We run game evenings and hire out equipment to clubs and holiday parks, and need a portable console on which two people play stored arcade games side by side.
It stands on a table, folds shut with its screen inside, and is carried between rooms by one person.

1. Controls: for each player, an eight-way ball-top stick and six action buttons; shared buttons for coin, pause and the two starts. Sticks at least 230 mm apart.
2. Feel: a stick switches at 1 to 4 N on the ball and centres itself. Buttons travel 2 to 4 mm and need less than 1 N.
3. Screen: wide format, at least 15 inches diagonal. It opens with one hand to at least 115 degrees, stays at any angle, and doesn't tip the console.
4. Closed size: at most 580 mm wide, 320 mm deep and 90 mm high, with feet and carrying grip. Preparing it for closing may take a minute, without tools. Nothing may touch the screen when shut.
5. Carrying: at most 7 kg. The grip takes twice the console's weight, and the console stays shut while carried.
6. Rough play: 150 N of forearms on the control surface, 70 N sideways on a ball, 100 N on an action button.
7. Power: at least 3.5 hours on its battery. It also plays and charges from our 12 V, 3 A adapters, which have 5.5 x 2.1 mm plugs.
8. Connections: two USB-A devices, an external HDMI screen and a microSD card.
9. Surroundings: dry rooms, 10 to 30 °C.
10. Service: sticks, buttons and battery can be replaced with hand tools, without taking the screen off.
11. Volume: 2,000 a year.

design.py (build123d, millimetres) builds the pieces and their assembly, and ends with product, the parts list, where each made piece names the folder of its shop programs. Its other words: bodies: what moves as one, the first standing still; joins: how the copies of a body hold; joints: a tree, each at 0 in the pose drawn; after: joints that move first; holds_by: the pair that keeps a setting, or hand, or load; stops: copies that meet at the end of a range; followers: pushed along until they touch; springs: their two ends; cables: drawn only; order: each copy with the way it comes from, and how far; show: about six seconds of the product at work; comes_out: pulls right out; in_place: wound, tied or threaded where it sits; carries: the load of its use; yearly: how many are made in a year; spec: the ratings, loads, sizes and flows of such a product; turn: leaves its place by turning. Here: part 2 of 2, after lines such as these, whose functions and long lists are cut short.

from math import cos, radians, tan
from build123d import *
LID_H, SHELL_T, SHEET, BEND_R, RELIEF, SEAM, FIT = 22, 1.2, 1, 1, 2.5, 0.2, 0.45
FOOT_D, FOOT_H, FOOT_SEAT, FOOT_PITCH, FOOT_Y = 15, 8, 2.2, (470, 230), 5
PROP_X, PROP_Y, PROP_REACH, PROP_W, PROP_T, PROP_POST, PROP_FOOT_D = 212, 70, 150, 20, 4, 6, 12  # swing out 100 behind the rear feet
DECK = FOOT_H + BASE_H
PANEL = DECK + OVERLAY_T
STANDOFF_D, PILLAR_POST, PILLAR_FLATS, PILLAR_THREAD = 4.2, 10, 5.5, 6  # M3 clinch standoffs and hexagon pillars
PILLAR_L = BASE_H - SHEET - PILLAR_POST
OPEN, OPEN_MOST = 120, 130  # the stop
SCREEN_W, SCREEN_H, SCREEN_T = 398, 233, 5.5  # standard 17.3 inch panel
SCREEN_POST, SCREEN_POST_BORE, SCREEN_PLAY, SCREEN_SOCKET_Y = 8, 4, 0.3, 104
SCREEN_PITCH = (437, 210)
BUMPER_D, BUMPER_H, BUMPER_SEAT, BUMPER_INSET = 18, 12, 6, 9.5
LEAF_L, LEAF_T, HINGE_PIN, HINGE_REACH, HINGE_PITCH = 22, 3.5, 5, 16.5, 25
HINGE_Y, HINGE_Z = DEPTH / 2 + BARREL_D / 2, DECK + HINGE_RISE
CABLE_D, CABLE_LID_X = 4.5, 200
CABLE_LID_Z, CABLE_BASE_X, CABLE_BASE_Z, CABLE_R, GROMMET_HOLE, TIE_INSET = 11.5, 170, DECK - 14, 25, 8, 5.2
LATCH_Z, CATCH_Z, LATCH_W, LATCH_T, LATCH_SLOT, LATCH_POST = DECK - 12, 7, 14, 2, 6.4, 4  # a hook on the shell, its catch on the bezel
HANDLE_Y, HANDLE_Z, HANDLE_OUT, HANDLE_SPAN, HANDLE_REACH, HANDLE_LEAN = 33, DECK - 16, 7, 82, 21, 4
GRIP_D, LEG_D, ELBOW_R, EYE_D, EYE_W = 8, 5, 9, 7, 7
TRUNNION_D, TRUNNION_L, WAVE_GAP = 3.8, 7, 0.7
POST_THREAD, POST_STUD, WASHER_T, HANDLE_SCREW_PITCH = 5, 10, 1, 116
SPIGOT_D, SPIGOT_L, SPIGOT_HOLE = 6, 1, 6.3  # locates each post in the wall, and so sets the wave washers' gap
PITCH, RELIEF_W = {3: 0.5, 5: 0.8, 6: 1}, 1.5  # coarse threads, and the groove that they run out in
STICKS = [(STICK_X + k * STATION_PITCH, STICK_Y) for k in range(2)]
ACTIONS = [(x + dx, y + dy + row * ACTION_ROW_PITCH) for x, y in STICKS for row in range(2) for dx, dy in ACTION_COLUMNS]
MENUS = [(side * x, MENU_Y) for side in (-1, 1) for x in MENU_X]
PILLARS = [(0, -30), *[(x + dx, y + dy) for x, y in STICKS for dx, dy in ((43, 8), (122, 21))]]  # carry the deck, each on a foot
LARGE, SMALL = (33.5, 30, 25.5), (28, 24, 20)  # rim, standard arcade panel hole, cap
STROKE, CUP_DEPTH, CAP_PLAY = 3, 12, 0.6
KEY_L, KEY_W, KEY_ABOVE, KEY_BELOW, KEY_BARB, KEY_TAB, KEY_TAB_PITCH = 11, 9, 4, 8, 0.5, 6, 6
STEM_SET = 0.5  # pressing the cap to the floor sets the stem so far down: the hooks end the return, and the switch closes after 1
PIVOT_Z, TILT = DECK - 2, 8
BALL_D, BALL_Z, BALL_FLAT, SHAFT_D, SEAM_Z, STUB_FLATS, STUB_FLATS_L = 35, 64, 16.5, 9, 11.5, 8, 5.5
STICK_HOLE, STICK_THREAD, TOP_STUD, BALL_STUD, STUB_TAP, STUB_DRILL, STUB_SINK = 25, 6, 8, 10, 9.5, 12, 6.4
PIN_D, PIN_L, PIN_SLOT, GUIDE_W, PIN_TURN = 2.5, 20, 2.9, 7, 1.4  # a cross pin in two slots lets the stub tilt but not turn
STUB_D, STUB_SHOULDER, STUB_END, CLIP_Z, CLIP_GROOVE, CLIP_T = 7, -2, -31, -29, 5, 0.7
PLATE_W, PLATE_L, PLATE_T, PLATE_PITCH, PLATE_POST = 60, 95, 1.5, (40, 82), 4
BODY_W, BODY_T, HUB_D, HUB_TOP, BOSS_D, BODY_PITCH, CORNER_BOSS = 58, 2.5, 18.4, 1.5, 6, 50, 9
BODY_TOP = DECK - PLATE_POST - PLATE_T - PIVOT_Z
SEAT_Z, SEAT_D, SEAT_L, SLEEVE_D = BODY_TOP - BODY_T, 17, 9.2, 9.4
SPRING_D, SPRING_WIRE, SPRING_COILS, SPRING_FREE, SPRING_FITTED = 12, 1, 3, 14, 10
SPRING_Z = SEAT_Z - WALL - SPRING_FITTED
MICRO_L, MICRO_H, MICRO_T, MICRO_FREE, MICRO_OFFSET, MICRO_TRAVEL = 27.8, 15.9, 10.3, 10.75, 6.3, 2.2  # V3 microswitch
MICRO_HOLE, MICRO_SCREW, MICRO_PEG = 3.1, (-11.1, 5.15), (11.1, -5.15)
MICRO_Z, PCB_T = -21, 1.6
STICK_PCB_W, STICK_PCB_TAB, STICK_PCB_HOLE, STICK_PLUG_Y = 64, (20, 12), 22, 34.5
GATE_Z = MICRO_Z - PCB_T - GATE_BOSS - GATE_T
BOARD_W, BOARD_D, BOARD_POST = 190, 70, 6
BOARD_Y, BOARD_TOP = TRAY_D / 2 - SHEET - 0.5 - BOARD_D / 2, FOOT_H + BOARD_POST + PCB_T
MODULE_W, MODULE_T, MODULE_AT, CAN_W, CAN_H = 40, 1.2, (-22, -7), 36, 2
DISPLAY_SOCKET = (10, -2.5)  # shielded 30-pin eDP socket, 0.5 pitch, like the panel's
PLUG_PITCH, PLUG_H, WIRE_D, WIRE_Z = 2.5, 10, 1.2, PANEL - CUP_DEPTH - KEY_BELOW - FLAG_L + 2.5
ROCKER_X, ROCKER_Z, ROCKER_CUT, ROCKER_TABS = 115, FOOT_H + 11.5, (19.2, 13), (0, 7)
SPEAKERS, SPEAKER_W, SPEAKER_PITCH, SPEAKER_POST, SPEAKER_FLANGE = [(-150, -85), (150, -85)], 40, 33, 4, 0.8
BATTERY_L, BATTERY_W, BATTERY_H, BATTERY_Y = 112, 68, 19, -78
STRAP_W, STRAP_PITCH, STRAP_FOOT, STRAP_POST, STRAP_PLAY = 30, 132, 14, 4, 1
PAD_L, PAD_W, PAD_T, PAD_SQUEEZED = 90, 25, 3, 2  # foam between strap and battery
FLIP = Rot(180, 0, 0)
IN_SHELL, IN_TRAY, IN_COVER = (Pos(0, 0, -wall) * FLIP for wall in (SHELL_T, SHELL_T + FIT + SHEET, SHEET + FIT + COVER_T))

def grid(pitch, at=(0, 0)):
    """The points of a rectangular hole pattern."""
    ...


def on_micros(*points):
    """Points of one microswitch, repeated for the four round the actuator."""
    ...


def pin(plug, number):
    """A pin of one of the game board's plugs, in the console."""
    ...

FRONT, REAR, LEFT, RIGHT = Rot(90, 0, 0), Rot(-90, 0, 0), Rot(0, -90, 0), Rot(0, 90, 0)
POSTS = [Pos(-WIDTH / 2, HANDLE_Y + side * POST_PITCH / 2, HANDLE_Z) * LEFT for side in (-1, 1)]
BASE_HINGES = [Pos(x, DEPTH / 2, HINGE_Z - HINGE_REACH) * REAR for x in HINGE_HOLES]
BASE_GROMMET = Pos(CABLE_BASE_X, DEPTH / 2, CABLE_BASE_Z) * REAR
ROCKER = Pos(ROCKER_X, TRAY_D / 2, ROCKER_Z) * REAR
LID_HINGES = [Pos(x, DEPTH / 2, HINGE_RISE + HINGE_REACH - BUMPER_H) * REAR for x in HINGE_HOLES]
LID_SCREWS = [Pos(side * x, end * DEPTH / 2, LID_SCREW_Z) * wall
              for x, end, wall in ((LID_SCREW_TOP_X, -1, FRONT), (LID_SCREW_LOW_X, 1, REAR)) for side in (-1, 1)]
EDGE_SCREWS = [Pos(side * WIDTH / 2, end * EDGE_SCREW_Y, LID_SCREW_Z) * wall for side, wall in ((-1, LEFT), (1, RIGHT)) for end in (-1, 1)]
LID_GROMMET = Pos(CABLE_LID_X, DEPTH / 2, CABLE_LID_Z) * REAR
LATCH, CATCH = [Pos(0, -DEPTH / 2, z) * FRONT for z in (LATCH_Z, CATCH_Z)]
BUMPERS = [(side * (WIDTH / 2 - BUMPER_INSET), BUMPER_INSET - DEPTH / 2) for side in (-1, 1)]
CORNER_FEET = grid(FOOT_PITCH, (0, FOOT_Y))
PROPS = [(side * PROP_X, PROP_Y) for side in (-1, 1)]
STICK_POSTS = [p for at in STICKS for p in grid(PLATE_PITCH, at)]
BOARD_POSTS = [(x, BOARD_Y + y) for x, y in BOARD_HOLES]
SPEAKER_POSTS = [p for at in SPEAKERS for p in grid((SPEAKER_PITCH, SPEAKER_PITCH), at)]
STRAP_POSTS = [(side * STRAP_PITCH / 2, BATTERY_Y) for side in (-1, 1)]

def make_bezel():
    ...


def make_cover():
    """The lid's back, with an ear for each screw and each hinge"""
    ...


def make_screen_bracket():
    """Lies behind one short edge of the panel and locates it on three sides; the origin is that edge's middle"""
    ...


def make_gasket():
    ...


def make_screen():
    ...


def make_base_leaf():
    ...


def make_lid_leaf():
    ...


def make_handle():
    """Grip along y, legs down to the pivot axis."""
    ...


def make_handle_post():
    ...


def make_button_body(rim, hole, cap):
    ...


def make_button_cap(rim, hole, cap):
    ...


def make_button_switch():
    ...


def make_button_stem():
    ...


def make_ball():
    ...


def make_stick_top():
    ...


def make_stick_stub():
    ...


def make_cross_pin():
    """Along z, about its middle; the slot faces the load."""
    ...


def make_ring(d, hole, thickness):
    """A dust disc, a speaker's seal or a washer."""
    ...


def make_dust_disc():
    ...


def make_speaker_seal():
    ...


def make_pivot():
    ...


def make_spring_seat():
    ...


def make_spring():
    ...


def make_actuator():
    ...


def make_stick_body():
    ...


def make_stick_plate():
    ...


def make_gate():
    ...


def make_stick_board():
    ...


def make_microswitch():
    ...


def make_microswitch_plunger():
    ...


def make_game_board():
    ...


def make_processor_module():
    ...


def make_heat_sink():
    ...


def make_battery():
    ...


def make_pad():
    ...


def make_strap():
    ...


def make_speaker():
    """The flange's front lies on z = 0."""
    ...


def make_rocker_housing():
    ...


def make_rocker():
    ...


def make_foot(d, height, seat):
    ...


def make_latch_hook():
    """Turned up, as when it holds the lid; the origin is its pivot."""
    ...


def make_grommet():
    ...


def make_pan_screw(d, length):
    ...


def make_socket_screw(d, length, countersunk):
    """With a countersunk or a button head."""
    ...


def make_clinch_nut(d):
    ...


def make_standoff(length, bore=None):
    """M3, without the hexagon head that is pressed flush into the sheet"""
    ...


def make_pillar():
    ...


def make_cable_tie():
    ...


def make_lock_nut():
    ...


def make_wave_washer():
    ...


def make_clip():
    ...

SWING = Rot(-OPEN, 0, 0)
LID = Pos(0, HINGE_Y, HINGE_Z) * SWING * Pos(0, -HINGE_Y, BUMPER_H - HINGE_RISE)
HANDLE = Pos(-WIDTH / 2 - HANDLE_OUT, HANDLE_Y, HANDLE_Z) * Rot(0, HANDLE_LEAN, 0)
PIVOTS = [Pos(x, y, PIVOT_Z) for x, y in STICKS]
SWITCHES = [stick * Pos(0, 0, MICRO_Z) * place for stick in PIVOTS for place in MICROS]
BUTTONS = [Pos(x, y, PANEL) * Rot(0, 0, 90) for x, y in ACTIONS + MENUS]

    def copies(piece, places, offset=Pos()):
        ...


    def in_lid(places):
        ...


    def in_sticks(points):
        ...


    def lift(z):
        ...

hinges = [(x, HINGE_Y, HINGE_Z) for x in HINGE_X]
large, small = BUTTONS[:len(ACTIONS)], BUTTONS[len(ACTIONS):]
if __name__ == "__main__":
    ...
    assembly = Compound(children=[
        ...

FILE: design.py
        *copies(make_socket_screw(3, 6, countersunk=False), PROPS, lift(FOOT_H + SHEET - PROP_POST) * FLIP),  # Prop screw
        *copies(make_clinch_nut(3), CORNER_FEET, lift(FOOT_H + SHEET)),  # Foot nut
        *copies(make_standoff(PILLAR_POST), PILLARS, lift(DECK) * FLIP),  # Pillar standoff
        *copies(make_pillar(), PILLARS, lift(DECK - PILLAR_POST) * FLIP),  # Pillar
        HANDLE * make_handle(),  # Handle-1
        *copies(make_handle_post(), POSTS),  # Handle post

        *copies(make_ring(10, 5.3, WASHER_T), POSTS, IN_SHELL),  # Post washer
        *copies(make_lock_nut(), POSTS, IN_SHELL * lift(WASHER_T)),  # Post nut
        *copies(make_wave_washer(), [HANDLE * FRONT, HANDLE * REAR], lift((HANDLE_SPAN + EYE_W + WAVE_GAP - 0.5) / 2)),  # Wave washer
        LATCH * Rot(0, 0, 90) * make_latch_hook(),  # Latch hook-1
        LATCH * lift(LATCH_T) * make_wave_washer(),  # Latch washer-1
        *copies(make_standoff(LATCH_POST), [LATCH * lift(-SHELL_T), LID * CATCH * lift(-SHEET)]),  # Latch standoff
        *copies(make_pan_screw(3, 4), [LATCH * lift(LATCH_POST - SHELL_T), LID * CATCH * lift(LATCH_POST - SHEET)]),  # Latch screw
        LID * make_bezel(),  # Bezel-1
        LID * make_cover(),  # Cover-1
        LID * lift(SHEET) * make_gasket(),  # Gasket-1
        LID * make_screen(),  # Screen-1
        *copies(make_screen_bracket(), [LID, LID * Rot(0, 0, 180)], Pos(SCREEN_W / 2, 0, SCREEN_POST)),  # Screen bracket
        *copies(make_standoff(SCREEN_POST, SCREEN_POST_BORE), in_lid(grid(SCREEN_PITCH))),  # Screen standoff
        *copies(make_pan_screw(3, 4), in_lid(grid(SCREEN_PITCH)), lift(SCREEN_POST + SHEET)),  # Screen screw
        *copies(make_foot(BUMPER_D, BUMPER_H, BUMPER_SEAT), in_lid(BUMPERS)),  # Bumper
        *copies(make_pan_screw(3, 10), in_lid(BUMPERS), lift(-BUMPER_SEAT) * FLIP),  # Bumper screw
        *copies(make_clinch_nut(3), in_lid(BUMPERS), lift(SHEET)),  # Bumper nut
        *copies(make_socket_screw(4, 6, countersunk=False), in_lid(LID_SCREWS)),  # Cover screw
        *copies(make_clinch_nut(4), in_lid(LID_SCREWS + LID_HINGES), IN_COVER),  # Cover nut
        *copies(make_socket_screw(3, 6, countersunk=False), in_lid(EDGE_SCREWS)),  # Edge screw
        *copies(make_clinch_nut(3), in_lid(EDGE_SCREWS), IN_COVER),  # Edge nut
        *copies(make_base_leaf(), hinges),  # Base leaf
        *copies(make_lid_leaf(), hinges, SWING),  # Lid leaf
        *copies(make_socket_screw(4, 10, countersunk=True), BASE_HINGES + in_lid(LID_HINGES), lift(LEAF_T)),  # Hinge screw
        *copies(make_clinch_nut(4), BASE_HINGES, IN_SHELL),  # Hinge nut
        *copies(make_grommet(), [BASE_GROMMET, LID * LID_GROMMET]),  # Grommet

        *copies(make_cable_tie(), [BASE_GROMMET, LID * LID_GROMMET], lift(-TIE_INSET)),  # Cable tie
        *copies(make_button_body(*LARGE), large),  # Action button body
        *copies(make_button_cap(*LARGE), large),  # Action button cap
        *copies(make_button_body(*SMALL), small),  # Menu button body
        *copies(make_button_cap(*SMALL), small),  # Menu button cap
        *copies(make_button_switch(), BUTTONS),  # Button switch
        *copies(make_button_stem(), BUTTONS, lift(-STEM_SET)),  # Button switch stem
        *copies(make_ball(), PIVOTS, lift(BALL_Z)),  # Ball
        *copies(make_stick_top(), PIVOTS),  # Stick top
        *copies(make_stick_stub(), PIVOTS),  # Stick stub
        *copies(make_cross_pin(), PIVOTS, LEFT),  # Cross pin
        *copies(make_dust_disc(), STICKS, lift(PANEL)),  # Dust disc
        *copies(make_pivot(), PIVOTS),  # Pivot
        *copies(make_spring_seat(), PIVOTS, lift(SEAT_Z)),  # Spring seat
        *copies(make_spring(), PIVOTS, lift(SPRING_Z)),  # Centring spring
        *copies(make_actuator(), PIVOTS),  # Actuator
        *copies(make_clip(), PIVOTS, lift(CLIP_Z - CLIP_T)),  # E-clip
        *copies(make_stick_body(), PIVOTS),  # Stick body
        *copies(make_stick_plate(), PIVOTS, lift(BODY_TOP)),  # Stick plate
        *copies(make_stick_board(), PIVOTS, lift(MICRO_Z - PCB_T)),  # Stick board
        *copies(make_gate(), PIVOTS, lift(GATE_Z)),  # Gate
        *copies(make_microswitch(), SWITCHES),  # Microswitch
        *copies(make_microswitch_plunger(), SWITCHES),  # Microswitch plunger
        *copies(make_pan_screw(2.9, 25), in_sticks(on_micros(MICRO_SCREW)), lift(GATE_Z) * FLIP),  # Gate screw
        *copies(make_pan_screw(2.9, 9.5), in_sticks(grid((BODY_PITCH, BODY_PITCH))), lift(BODY_TOP + PLATE_T)),  # Body screw
        *copies(make_standoff(PLATE_POST), STICK_POSTS, lift(DECK) * FLIP),  # Stick standoff
        *copies(make_pan_screw(3, 5), STICK_POSTS, lift(PIVOT_Z + BODY_TOP) * FLIP),  # Plate screw
        Pos(0, BOARD_Y, BOARD_TOP - PCB_T) * make_game_board(),  # Game board-1
        Pos(0, BOARD_Y, BOARD_TOP) * Pos(MODULE_AT) * make_processor_module(),  # Processor module-1
        Pos(0, BOARD_Y, BOARD_TOP + MODULE_T + CAN_H) * Pos(MODULE_AT) * make_heat_sink(),  # Heat sink-1
        *copies(make_standoff(BOARD_POST), BOARD_POSTS, lift(FOOT_H)),  # Board standoff
        *copies(make_pan_screw(3, 6), BOARD_POSTS, lift(BOARD_TOP)),  # Board screw
        Pos(0, BATTERY_Y, FOOT_H + SHEET) * make_battery(),  # Battery-1
        Pos(0, BATTERY_Y, FOOT_H + SHEET + BATTERY_H + PAD_SQUEEZED) * make_pad(),  # Battery pad-1
        Pos(0, BATTERY_Y, FOOT_H + SHEET) * make_strap(),  # Battery strap-1
        *copies(make_standoff(STRAP_POST), STRAP_POSTS, lift(FOOT_H)),  # Strap standoff
        *copies(make_pan_screw(3, 4), STRAP_POSTS, lift(FOOT_H + STRAP_POST + SHEET)),  # Strap screw
        *copies(make_speaker(), SPEAKERS, lift(FOOT_H + SPEAKER_POST) * FLIP),  # Speaker
        *copies(make_speaker_seal(), SPEAKERS, lift(FOOT_H + SHEET)),  # Speaker seal
        *copies(make_standoff(SPEAKER_POST), SPEAKER_POSTS, lift(FOOT_H)),  # Speaker standoff
        *copies(make_pan_screw(3, 4), SPEAKER_POSTS, lift(FOOT_H + SPEAKER_POST + SPEAKER_FLANGE)),  # Speaker screw
        ROCKER * make_rocker_housing(),  # Power switch-1
        ROCKER * lift(1) * Rot(0, -10, 0) * make_rocker(),  # Power rocker-1
    ])


def each(name, last, first=1):
    """The names of a run of copies."""
    return [f"{name}-{k}" for k in range(first, last + 1)]


def made(folder, material, finish, **more):
    return {"folder": folder, "material": material, "finish": finish, **more}


def unit(name, material, finish, grams, **more):
    return {"bought": name, "material": material, "finish": finish, "grams": grams, **more}


def standard(name, finish="zinc steel"):
    return {"bought": name, "finish": finish}


def thread(male, d, start, end):
    return {"male": male, "d": d, "pitch": PITCH[d], "from": [0, 0, start], "to": [0, 0, end]}


def put(copies, way, travel=40):
    return {"put": copies, "from": way, "travel": travel}


def at(place, *point):
    return list((place * Pos(*point)).position)


def way_of(place, *direction):
    return list((Rot(place.orientation) * Pos(*direction)).position)


def lead(d, finish, *points):
    """A cable in the base, through points that each have a place and a heading; without its plugs and service slack"""
    return {"d": d, "finish": finish, "through": [["base", list(place), list(heading)] for place, heading in points]}


def into(plug, number):
    """A lead's last stretch, down into a plug on the game board."""
    return (pin(plug, number) + (0, 0, PLUG_H), Z_DOWN), (pin(plug, number), Z_DOWN)


Z_UP, Z_DOWN, Y_FRONT, Y_REAR = [0, 0, 1], [0, 0, -1], [0, -1, 0], [0, 1, 0]
LID_BACK, LID_FACE, LID_TOP, LID_LOW = (way_of(LID, *d) for d in (Z_UP, Z_DOWN, Y_FRONT, Y_REAR))
CASE_PAINT = "#2b2b2e paint"
HINGE = "friction hinge 39 x 44, three knuckles, 1.0 N m, stop at 130 degrees, for M4"
KEY = "arcade button switch 11 x 9, snap-in, sprung stem, closes at 1.5 of 3.5 mm travel, 0.7 N, tabs 2.8"
MICRO = "snap-action microswitch V3, plunger, 1 N, 5 A, right-angle board pins"
POWER = "snap-in rocker switch for a 19.2 x 13 cut-out, 1-pole, 6 A"
CAPS = each("Action button cap", len(ACTIONS)) + each("Menu button cap", len(MENUS))
CUPS = each("Action button body", len(ACTIONS)) + each("Menu button body", len(MENUS))
KEYS, STEMS = each("Button switch", len(BUTTONS)), each("Button switch stem", len(BUTTONS))
PLAYERS = (1, 2)
UNSCREWED = 360 * TOP_STUD / PITCH[STICK_THREAD]

APPROACH = {1: (0, -6, 0), 2: (55, 1, 0)}  # where a player's leads come at their plug; the second's pass behind the stick
LID_COPIES = ["Bezel-1", "Cover-1", "Gasket-1", "Screen-1", "Grommet-2", "Cable tie-2", *each("Screen standoff", 4), *each("Screen screw", 4),
              *each("Bumper", 2), *each("Bumper screw", 2), *each("Bumper nut", 2), *each("Cover screw", 4), *each("Cover nut", 10),
              "Latch standoff-2", "Latch screw-2",
              *each("Edge screw", 4), *each("Edge nut", 4), *each("Screen bracket", 2), *each("Lid leaf", 3), *each("Hinge screw", 12, 7)]


def button_leads(n):
    """A signal lead to each of a player's buttons, and a ground chain each for action and menu buttons; all end in flag receptacles."""
    plug, actions, menus = f"Buttons {n}", [ACTIONS[6 * n - 6 + k] for k in (0, 1, 2, 5, 4, 3)], MENUS[2 * n - 2:2 * n]
    tab_z = PANEL - CUP_DEPTH - KEY_BELOW - KEY_TAB

    def tab(point, side):
        return Vector(point[0] - side * KEY_TAB_PITCH / 2, point[1], tab_z)

    def to_board(start, number, finish):
        high = pin(plug, number) + APPROACH[n] + (0, 0, PLUG_H + 3)
        toward = Vector(high.X - start.X, high.Y - start.Y).normalized()
        low = start + toward * 5 + (0, 0, WIRE_Z - tab_z)
        return lead(WIRE_D, finish, (start, Z_DOWN), (low, toward), (high, -Vector(APPROACH[n]).normalized()), *into(plug, number))

    def link(a, b):
        return lead(WIRE_D, "black plastic", (a, Z_DOWN), ((a + b) / 2 + (0, 0, WIRE_Z - tab_z), (b - a).normalized()), (b, Z_UP))

    return [*[to_board(tab(point, 1), k, "red plastic") for k, point in enumerate(actions + menus)],
            to_board(tab(actions[-1], -1), 8, "black plastic"), to_board(tab(menus[0], -1), 9, "black plastic"),
            *[link(tab(a, -1), tab(b, -1)) for chain in (actions, menus) for a, b in zip(chain, chain[1:])]]


OVER, AISLE = BOARD_TOP + PLUG_H + 4, (-30, 20)  # leads from the front run over the board, between the stations
HARNESS = [
    *[lead(WIRE_D, "grey plastic", (at(place, (2 - k) * PLUG_PITCH, STICK_PLUG_Y, MICRO_Z), Z_UP),
           (at(place, (2 - k) * PLUG_PITCH, STICK_PLUG_Y + 12, OVER - PIVOT_Z), Y_REAR),
           (pin(f"Stick {n}", k) + (10 * way, 4 + k * WIRE_D, OVER - BOARD_TOP), [-way, 0, 0]), *into(f"Stick {n}", k))
      for n, place, way in zip(PLAYERS, PIVOTS, (-1, 1)) for k in range(5)],
    *[lead(WIRE_D, finish, ((x + dx, y + SPEAKER_W / 2, FOOT_H + SPEAKER_POST + 8), Y_REAR),
           ((AISLE[0] + 2 * k + dx / 3, BATTERY_Y + BATTERY_W, OVER), Y_REAR),
           ((AISLE[0] + 2 * k + dx / 3, BOARD_Y - BOARD_D / 2 - 8, OVER), Y_REAR), *into("Speakers", 2 * k + pole))
      for k, (x, y) in enumerate(SPEAKERS) for pole, (dx, finish) in enumerate(((-3, "red plastic"), (3, "black plastic")))],
    *[lead(1.8, finish, ((AISLE[1] + 2 * k, BATTERY_Y + BATTERY_W / 2, FOOT_H + BATTERY_H / 2), Y_REAR),
           ((AISLE[1] + 2 * k, BOARD_Y - BOARD_D / 2, OVER + 4), Y_REAR), *into("Battery", k))
      for k, finish in enumerate(("red plastic", "white plastic", "black plastic"))],
    *[lead(1.8, "red plastic", (at(ROCKER, x, 0, -20), Y_FRONT), *into("Switch", k)) for k, x in enumerate(ROCKER_TABS)],
]
# A bought 30-pin eDP cable, pin to pin, with shielded 100 ohm pairs of micro-coax: a slack loop between the grommets, and a tie inside each
DISPLAY = Pos(0, BOARD_Y, BOARD_TOP) * Pos(DISPLAY_SOCKET)
DISPLAY_CABLE = {"d": CABLE_D, "finish": "black rubber", "through": [
    ["base", at(DISPLAY, 2, 0, CABLE_D / 2), [1, 0, 0]], ["base", at(DISPLAY, 35, -3, CABLE_BASE_Z - BOARD_TOP), [1, 0, 0]],
    ["base", at(BASE_GROMMET, -CABLE_R, 0, -8 - CABLE_R), [1, 0, 0]], *[["base", at(BASE_GROMMET, 0, 0, z), Y_REAR] for z in (-8, 3)],
    ["base", at(BASE_GROMMET, 19, 11, 12), [1, 0, 0]], ["base", at(BASE_GROMMET, 35, 0, 9), Z_UP],
    *[["lid", at(LID * LID_GROMMET, 0, 0, z), LID_TOP] for z in (3, -15)],
    *[["lid", at(LID, x, SCREEN_SOCKET_Y - CABLE_R, CABLE_LID_Z), [-1, 0, 0]] for x in (CABLE_LID_X - CABLE_R, CABLE_R)],
    ["lid", at(LID, 0, SCREEN_SOCKET_Y, SCREEN_POST + CABLE_D / 2), LID_LOW]]}


def stick_steps(n):
    four = 4 * n, 4 * n - 3
    return [{"group": f"switches {n}", "steps": [
                {"put": [f"Stick board-{n}"]},
                *[put([f"Microswitch-{k}", f"Microswitch plunger-{k}"], Z_UP) for k in range(4 * n - 3, 4 * n + 1)]]},
            {"group": f"stub {n}", "steps": [{"put": [f"Stick stub-{n}"]}, put([f"Cross pin-{n}"], [1, 0, 0])]},
            {"group": f"stick {n}", "steps": [
                {"put": [f"Stick body-{n}"]}, put([f"Pivot-{n}"], Z_UP), put([f"@stub {n}"], Z_UP, 60),
                put([f"Spring seat-{n}"], Z_DOWN), put([f"Centring spring-{n}"], Z_DOWN), put([f"Actuator-{n}"], Z_DOWN),
                put([f"E-clip-{n}"], [-1, 0, 0], 15), put([f"@switches {n}"], Z_DOWN), put([f"Gate-{n}"], Z_DOWN),
                put(each("Gate screw", *four), Z_DOWN), put([f"Stick plate-{n}"], Z_UP), put(each("Body screw", *four), Z_UP)]}]


product = {
    "name": "Folding two-player arcade console",
    "yearly": 2000,
    "pieces": {
        "Shell": made("shell", "mild steel S235", CASE_PAINT),
        "Tray": made("tray", "steel DC01", CASE_PAINT),
        "Bezel": made("bezel", "steel DC01", CASE_PAINT),
        "Cover": made("cover", "aluminium 5052-H32", CASE_PAINT),
        "Screen bracket": made("screen_bracket", "galvanised steel DX51D", "zinc steel"),
        "Overlay": made("overlay", "acrylic", "#1c1b1f plastic"),
        "Gasket": made("gasket", "foam", "black foam"),
        "Speaker seal": made("speaker_seal", "foam", "black foam"),
        "Handle": made("handle", "zinc", "chrome"),
        "Handle post": made("handle_post", "free-cutting steel 11SMnPb30", "chrome", threads=[thread(True, POST_THREAD, -SPIGOT_L, -POST_STUD)]),
        "Action button body": made("action_button_body", "PC", "clear"),
        "Action button cap": made("action_button_cap", "ABS", "#141416 plastic"),
        "Menu button body": made("menu_button_body", "PC", "clear"),
        "Menu button cap": made("menu_button_cap", "ABS", "#141416 plastic"),
        "Stick top": made("stick_top", "free-cutting steel 11SMnPb30", "chrome", threads=[
            thread(True, STICK_THREAD, SEAM_Z, SEAM_Z - TOP_STUD), thread(True, STICK_THREAD, BALL_Z - BALL_FLAT, BALL_Z - BALL_FLAT + BALL_STUD)]),
        "Stick stub": made("stick_stub", "free-cutting steel 11SMnPb30", "chrome",
                           threads=[thread(False, STICK_THREAD, SEAM_Z, SEAM_Z - STUB_TAP)]),
        "Dust disc": made("dust_disc", "ABS", "#141416 plastic"),
        "Pivot": made("pivot", "acetal (POM)", "white plastic"),
        "Spring seat": made("spring_seat", "acetal (POM)", "white plastic"),
        "Centring spring": made("centring_spring", "spring steel", "steel"),
        "Actuator": made("actuator", "acetal (POM)", "black plastic"),
        "Stick body": made("stick_body", "PA6", "black plastic"),
        "Stick plate": made("stick_plate", "steel DC01", "zinc steel"),
        "Latch hook": made("latch_hook", "mild steel S235", "zinc steel"),
        "Prop": made("prop", "aluminium 5052-H32", "black anodised"),
        "Gate": made("gate", "PC", "clear"),
        "Stick board": made("stick_board", "FR4", "green"),
        "Game board": made("game_board", "FR4", "green"),
        "Battery strap": made("battery_strap", "galvanised steel DX51D", "zinc steel"),
        "Screen": unit("LCD panel 17.3 inch 1920 x 1080, 398 x 233 x 5.5, black rim, 30-pin eDP, with LED backlight and its driver, 6 to 21 V, 7 W",
                       "glass", "#0e0e12 plastic", 560),
        "Processor module": unit("processor module 40 x 40, 4 cores 1.2 GHz, 2 GB, 72 edge pads, 5 V 4 W", "FR4", "green", 12),
        "Heat sink": unit("self-adhesive heat sink 35 x 35 x 14", "aluminium", "black anodised", 16),
        "Battery": unit("lithium-ion battery pack 2S3P, 7.4 V 7.8 Ah, with protection, balancer, thermistor and lead", "PVC", "blue plastic", 295),
        "Battery pad": unit("self-adhesive foam tape 25 x 3, cut to 90", "foam", "black foam", 0.3),
        "Speaker": unit("square-frame speaker 40 mm, holes 33 apart, 8 ohm, 3 W", "zinc steel", "zinc steel", 44),
        "Power switch": unit(POWER, "pa66", "black plastic", 2.8),
        "Power rocker": unit(POWER, "pa66", "black plastic", 0.9),
        "Button switch": unit(KEY, "pbt", "black plastic", 1.8),
        "Button switch stem": unit(KEY, "acetal", "white plastic", 0.3),
        "Microswitch": unit(MICRO, "pbt", "black plastic", 6.1),
        "Microswitch plunger": unit(MICRO, "pbt", "red plastic", 0.1),
        "Base leaf": unit(HINGE, "zinc die-cast", "nickel", 24),
        "Lid leaf": unit(HINGE, "zinc die-cast", "nickel", 20),
        "Ball": unit("ball knob with brass insert 35 mm, M6, red", "phenolic", "#d8232a plastic", 30,
                     threads=[thread(False, STICK_THREAD, -BALL_FLAT, BALL_STUD + 2 - BALL_FLAT)]),
        "Foot": unit("rubber foot 15 x 8, screw hole M3, 5 kg", "rubber", "black rubber", 1.6),
        "Bumper": unit("rubber foot 18 x 12, screw hole M3, 7 kg", "rubber", "black rubber", 2.8),
        "Prop foot": unit("self-adhesive rubber foot 12 x 4", "rubber", "black rubber", 0.5),
        "Grommet": unit("rubber grommet for an 8 mm hole, 8 x 5, 1 mm panel", "rubber", "black rubber", 0.5, flexible=True),
        "Cross pin": unit("slotted spring pin ISO 8752 2.5 x 20, heavy duty, 4.38 kN", "spring steel", "oiled spring steel", 0.5, flexible=True),
        "Cable tie": unit("black nylon cable tie, 2.5 wide, tail cut off", "pa66", "black plastic", 0.3),
        "Screen standoff": unit("blind clinch standoff M3 x 8, thread 4 deep, for a 4.2 hole", "zinc steel", CASE_PAINT, 0.7,
                                threads=[thread(False, 3, SCREEN_POST, SCREEN_POST - SCREEN_POST_BORE)]),
        "Pillar": unit("male-female hexagon standoff M3 x 25 + 6, 5.5 across flats, brass", "brass", "brass", 5.6,
                       threads=[thread(True, 3, 0, -PILLAR_THREAD), thread(False, 3, PILLAR_L, PILLAR_L - PILLAR_THREAD)]),
        "Case screw": standard("ISO7045 M4x6", "blackened steel"),
        "Side screw": standard("ISO7045 M4x6"),
        "Cover screw": standard("ISO7380 M4x6", "blackened steel"),
        "Edge screw": standard("ISO7380 M3x6", "blackened steel"),
        "Prop screw": standard("ISO7380 M3x6", "blackened steel"),
        "Hinge screw": standard("ISO10642 M4x10"),  # with a locking patch
        "Plate screw": standard("ISO7045 M3x5"),  # with a locking patch
        "Bumper screw": standard("ISO7045 M3x10"),
        "Gate screw": standard("TAPPING 2.9x25"),
        "Body screw": standard("TAPPING 2.9x9.5"),
        "Post nut": standard("ISO7040 M5"),
        "Post washer": standard("ISO7089 M5"),
        **{name: standard("DIN137 M4") for name in ("Wave washer", "Latch washer", "Prop washer")},
        "E-clip": standard("DIN6799 5", "blackened steel"),
        "Pillar standoff": standard("STANDOFF M3x10"),
        "Board standoff": standard("STANDOFF M3x6"),
        "Prop standoff": standard("STANDOFF M3x6"),
        "Foot screw": standard("ISO7045 M3x8"),
        "Board screw": standard("ISO7045 M3x6"),
        **{name: standard("ISO7045 M3x4") for name in ("Screen screw", "Strap screw", "Speaker screw", "Latch screw")},
        **{name: standard("STANDOFF M3x4") for name in ("Stick standoff", "Strap standoff", "Speaker standoff", "Latch standoff")},
        **{name: standard("CLINCH M3") for name in ("Foot nut", "Bumper nut", "Edge nut")},
        **{name: standard("CLINCH M4") for name in ("Tray nut", "Cover nut", "Hinge nut")},
    },
    "bodies": {
        "base": ["Shell-1"],
        "lid": LID_COPIES,
        "handle": ["Handle-1"],
        "rocker": ["Power rocker-1"],
        "latch": ["Latch hook-1"],
        **{f"prop {n}": [f"Prop-{n}", f"Prop foot-{n}"] for n in (1, 2)},
        **{f"stick {n}": [f"{name}-{n}" for name in ("Stick stub", "Cross pin", "Pivot", "Actuator", "E-clip", "Centring spring")] for n in PLAYERS},
        **{f"top {n}": [f"Stick top-{n}", f"Ball-{n}"] for n in PLAYERS},
        **{f"seat {n}": [f"Spring seat-{n}"] for n in PLAYERS},
        **{f"plunger {k}": [name] for k, name in enumerate(each("Microswitch plunger", len(SWITCHES)), 1)},
        **{f"button {k}": [cap, stem] for k, (cap, stem) in enumerate(zip(CAPS, STEMS), 1)},
    },

    "joins": [
        # The nuts and standoffs are clinched: the sheet flows into their undercut, before it is coated with the threads plugged
        # and the posts of the latch and props capped
        *[[name, "Shell-1", "press"] for name in each("Hinge nut", 6) + each("Stick standoff", 8) + each("Pillar standoff", 5)
          + ["Latch standoff-1"]],
        *[[name, "Bezel-1", "press"] for name in each("Screen standoff", 4) + each("Bumper nut", 2) + ["Latch standoff-2"]],
        *[[name, "Cover-1", "press"] for name in each("Cover nut", 10) + each("Edge nut", 4)],
        *[[name, "Tray-1", "press"] for name in each("Tray nut", 9) + each("Foot nut", 4) + each("Board standoff", 5)
          + each("Strap standoff", 2) + each("Speaker standoff", 8) + each("Prop standoff", 2)],
        *[[cup, "Shell-1", "snap"] for cup in CUPS],
        *[[key, cup, "snap"] for key, cup in zip(KEYS, CUPS)],
        *[[cap, stem, "press"] for cap, stem in zip(CAPS, STEMS)],  # on six ribs
        *[[name, f"Stick board-{k // 4 + 1}", "solder"] for k, name in enumerate(each("Microswitch", len(SWITCHES)))],
        *[[cap, cup, "snap"] for cap, cup in zip(CAPS, CUPS)],  # two hooks, under the ledges of their windows
        *[[f"Cross pin-{n}", f"Stick stub-{n}", "press"] for n in PLAYERS],
        ["Overlay-1", "Shell-1", "glue"],  # elastic transfer tape over its whole back
        *[[f"Dust disc-{n}", "Overlay-1", "glue"] for n in PLAYERS],  # self-adhesive, so that they stay on when the tops are off
        *[[name, "Tray-1", "glue"] for name in each("Speaker seal", 2)],  # self-adhesive
        *[[f"Prop foot-{n}", f"Prop-{n}", "glue"] for n in (1, 2)],  # self-adhesive
        ["Processor module-1", "Game board-1", "solder"],
        ["Heat sink-1", "Processor module-1", "glue"],  # thermal tape
        ["Power switch-1", "Tray-1", "snap"],
        ["Gasket-1", "Bezel-1", "glue"],  # self-adhesive
        ["Battery-1", "Tray-1", "glue"],  # stretch-release tape, which is pulled out to change the pack
        ["Battery pad-1", "Battery strap-1", "glue"],  # self-adhesive
        *[[f"Ball-{n}", f"Stick top-{n}", "glue"] for n in PLAYERS],  # thread locker, so that the ball turns the top out of its stub
    ],
    "joints": [
        {"name": "lid", "type": "hinge", "on": "base", "moves": "lid", "at": [0, HINGE_Y, HINGE_Z], "axis": [-1, 0, 0],
         "range": [-OPEN, OPEN_MOST - OPEN], "holds_by": ["Base leaf-1", "Lid leaf-1"], "after": {f"top {n}": UNSCREWED for n in PLAYERS}},
        {"name": "handle", "type": "hinge", "on": "base", "moves": "handle", "at": at(HANDLE, 0, 0, 0), "axis": [0, -1, 0],
         "range": [-7, 192], "holds_by": ["Wave washer-1", "Handle-1"]},
        {"name": "latch", "type": "hinge", "on": "base", "moves": "latch", "at": at(LATCH, 0, 0, 0), "axis": Y_REAR,
         "range": [-53, 233], "holds_by": ["Latch washer-1", "Latch hook-1"]},  # down to the table on either side; 90 holds the lid
        *[{"name": f"prop {n}", "type": "hinge", "on": "base", "moves": f"prop {n}", "at": [*place, FOOT_H], "axis": axis,
           "range": [0, most], "holds_by": [f"Prop washer-{n}", f"Prop-{n}"]}
          for n, place, axis, most in zip((1, 2), PROPS, (Z_DOWN, Z_UP), (97, 106))],  # folded in as far as a pillar's foot
        {"name": "power", "type": "hinge", "on": "base", "moves": "rocker", "at": at(ROCKER, 0, 0, 1), "axis": way_of(ROCKER, 0, 1, 0),
         "range": [0, 20], "holds_by": ["Power switch-1", "Power rocker-1"]},
        *[{"name": f"stick {n}", "type": "ball", "on": "base", "moves": f"stick {n}", "at": at(place, 0, 0, 0), "axis": Z_UP,
           "range": {"tilt": [-TILT, TILT], "lean": [-TILT, TILT], "turn": [-PIN_TURN, PIN_TURN]}} for n, place in zip(PLAYERS, PIVOTS)],
        *[{"name": f"top {n}", "type": "screw", "on": f"stick {n}", "moves": f"top {n}", "at": at(place, 0, 0, SEAM_Z), "axis": Z_UP,
           "pitch": PITCH[STICK_THREAD], "range": [0, UNSCREWED], "comes_out": True} for n, place in zip(PLAYERS, PIVOTS)],
        *[{"name": f"seat {n}", "type": "slide", "on": f"stick {n}", "moves": f"seat {n}", "at": at(place, 0, 0, SEAT_Z), "axis": Z_DOWN,
           "range": [0, 2]} for n, place in zip(PLAYERS, PIVOTS)],
        *[{"name": f"plunger {k}", "type": "slide", "on": "base", "moves": f"plunger {k}", "at": at(place, MICRO_OFFSET, MICRO_FREE, MICRO_T / 2),
           "axis": way_of(place, 0, -1, 0), "range": [0, MICRO_TRAVEL]} for k, place in enumerate(SWITCHES, 1)],
        *[{"name": f"button {k}", "type": "slide", "on": "base", "moves": f"button {k}", "at": at(place, 0, 0, 0), "axis": Z_DOWN,
           "range": [0, STROKE]} for k, place in enumerate(BUTTONS, 1)],
    ],
    "stops": [
        {"joint": "lid", "at": -OPEN, "between": ["Bumper-1", "Shell-1"]},
        {"joint": "lid", "at": OPEN_MOST - OPEN, "between": ["Lid leaf-1", "Base leaf-1"]},
        *[{"joint": f"stick {n}.{way}", "at": end, "between": [f"Actuator-{n}", f"Gate-{n}"]}
          for n in PLAYERS for way in ("tilt", "lean") for end in (-TILT, TILT)],
        *[{"joint": f"stick {n}.turn", "at": end, "between": [f"Cross pin-{n}", f"Stick body-{n}"]}
          for n in PLAYERS for end in (-PIN_TURN, PIN_TURN)],
        *[{"joint": f"button {k}", "at": end, "between": [cap, cup]} for k, (cap, cup) in enumerate(zip(CAPS, CUPS), 1) for end in (0, STROKE)],
    ],
    "followers": [
        *[{"joint": f"seat {n}", "between": [f"Spring seat-{n}", f"Stick body-{n}"], "toward": -1} for n in PLAYERS],
        *[{"joint": f"plunger {k + 1}", "between": [f"Microswitch plunger-{k + 1}", f"Actuator-{k // 4 + 1}"], "toward": -1}
          for k in range(len(SWITCHES))],
    ],
    "springs": [{"copy": f"Centring spring-{n}", "from": [f"stick {n}", at(place, 0, 0, SPRING_Z)],
                 "to": [f"seat {n}", at(place, 0, 0, SPRING_Z + SPRING_FITTED)]} for n, place in zip(PLAYERS, PIVOTS)],
    "cables": [*button_leads(1), *button_leads(2), *HARNESS, DISPLAY_CABLE],
    "order": [
        {"group": "lid", "steps": [
            {"put": ["Bezel-1"]}, put(each("Bumper nut", 2), LID_BACK),
            put(["Latch standoff-2"], LID_LOW, 10), put(["Latch screw-2"], LID_TOP),
            put(each("Screen standoff", 4), LID_FACE), put(["Grommet-2"], LID_LOW), put(each("Bumper", 2), LID_FACE),
            put(each("Bumper screw", 2), LID_FACE), put(["Gasket-1"], LID_BACK), put(["Screen-1"], LID_BACK),
            put(each("Screen bracket", 2), LID_BACK), put(each("Screen screw", 4), LID_BACK), {"put": ["Cable tie-2"], "in_place": "tied"},
            {"group": "cover", "steps": [{"put": ["Cover-1"]}, put(each("Cover nut", 2), LID_LOW, 10), put(each("Cover nut", 10, 3), LID_TOP, 10),
                                         put(each("Edge nut", 2), [1, 0, 0], 10), put(each("Edge nut", 4, 3), [-1, 0, 0], 10)]},
            put(["@cover"], LID_BACK), put(each("Cover screw", 2), LID_TOP), put(each("Cover screw", 4, 3), LID_LOW),
            put(each("Edge screw", 2), [-1, 0, 0]), put(each("Edge screw", 4, 3), [1, 0, 0]),
            *[put([f"Base leaf-{k}", f"Lid leaf-{k}"], LID_LOW) for k in (1, 2, 3)], put(each("Hinge screw", 12, 7), LID_LOW, 10)]},
        {"group": "tray", "steps": [
            {"put": ["Tray-1"]}, put(each("Tray nut", 2), Y_REAR, 10), put(each("Tray nut", 6, 3), Y_FRONT, 10),
            put(each("Tray nut", 9, 7), [1, 0, 0], 10),
            put(each("Foot nut", 4) + each("Prop standoff", 2), Z_UP),
            put(each("Board standoff", 5) + each("Strap standoff", 2) + each("Speaker standoff", 8), Z_DOWN),
            put(each("Foot", 4), Z_DOWN), put(each("Foot screw", 4), Z_DOWN),
            put(each("Prop", 2), Z_DOWN), put(each("Prop foot", 2), Z_DOWN), put(each("Prop washer", 2), Z_DOWN), put(each("Prop screw", 2), Z_DOWN),
            put(each("Speaker seal", 2), Z_UP), put(each("Speaker", 2), Z_UP), put(each("Speaker screw", 8), Z_UP),
            {"group": "strap", "steps": [{"put": ["Battery strap-1"]}, put(["Battery pad-1"], Z_DOWN)]},
            put(["Battery-1"], Z_UP), put(["@strap"], Z_UP), put(each("Strap screw", 2), Z_UP),
            {"group": "board", "steps": [{"put": ["Game board-1"]}, put(["Processor module-1"], Z_UP), put(["Heat sink-1"], Z_UP)]},
            {"put": ["@board"], "path": [[0, -5.5, 0], [0, 0, 40]]}, put(each("Board screw", 5), Z_UP),
            put(["Power switch-1", "Power rocker-1"], Y_REAR)]},
        {"group": "handle", "steps": [
            {"put": ["Handle-1"]}, put(["Wave washer-1"], Y_FRONT), put(["Wave washer-2"], Y_REAR),
            put(["Handle post-1"], Y_FRONT), put(["Handle post-2"], Y_REAR)]},
        *stick_steps(1), *stick_steps(2),
        {"put": ["Shell-1"]}, put(each("Hinge nut", 6), Y_FRONT, 10), put(each("Stick standoff", 8) + each("Pillar standoff", 5), Z_UP),
        put(each("Pillar", 5), Z_DOWN), put(["Grommet-1"], Y_REAR),
        put(["Latch standoff-1"], Y_REAR, 10), put(["Latch hook-1"], Y_FRONT), put(["Latch washer-1"], Y_FRONT), put(["Latch screw-1"], Y_FRONT),
        put(["@handle"], [-1, 0, 0]), put(each("Post washer", 2), [1, 0, 0], 15), put(each("Post nut", 2), [1, 0, 0], 15),
        put(["Overlay-1"], Z_UP), put(CUPS, Z_UP),
        *[put([key, stem], Z_UP) for key, stem in zip(KEYS, STEMS)], put(CAPS, Z_UP),
        put(["@stick 1"], Z_DOWN, 60), put(["@stick 2"], Z_DOWN, 60), put(each("Plate screw", 8), Z_DOWN),
        put(["@lid"], Y_REAR), put(each("Hinge screw", 6), Y_REAR, 10), {"put": ["Cable tie-1"], "in_place": "tied"},
        put(["@tray"], Z_DOWN, 50),
        put(each("Case screw", 2), Y_FRONT), put(each("Case screw", 6, 3), Y_REAR, 10), put(each("Side screw", 3), [-1, 0, 0]),
        put(each("Foot", 9, 5), Z_DOWN), put(each("Foot screw", 9, 5), Z_DOWN),
        put(each("Dust disc", 2), Z_UP), put(each("Stick top", 2), Z_UP), put(each("Ball", 2), Z_UP),
    ],
    "carries": [{"on": ["Overlay-1"], "newtons": 150}],  # two players' forearms
    "spec": {
        "size": [526, 428, 278], "grams": 6200, "volts": 12, "watts": 13, "run_hours": 4,
        "loads": [{"on": "Handle-1", "newtons": 130, "way": [-1, 0, 0]},
                  {"on": "Ball-1", "newtons": 70, "way": [1, 0, 0]},  # more slides the console over the table
                  {"on": "Action button cap-2", "newtons": 100, "way": Z_DOWN}],
    },

    "show": [
        {"move": {"power": 20}, "seconds": 0.4},
        {"light": True, "seconds": 0.4},
        {"move": {"stick 1.tilt": TILT, "stick 2.lean": -TILT, "button 1": STROKE, "button 11": STROKE}, "seconds": 0.8},
        {"move": {"stick 1.tilt": -TILT, "stick 2.lean": TILT, "button 1": 0, "button 11": 0, "button 5": STROKE, "button 9": STROKE}, "seconds": 1},
        {"move": {"stick 1.tilt": 0, "stick 2.lean": 0, "button 5": 0, "button 9": 0}, "seconds": 0.8},
        {"move": {"lid": -65, "handle": 90}, "seconds": 1.4},
        {"move": {"lid": 0, "handle": 0}, "seconds": 1.2},
    ],
}
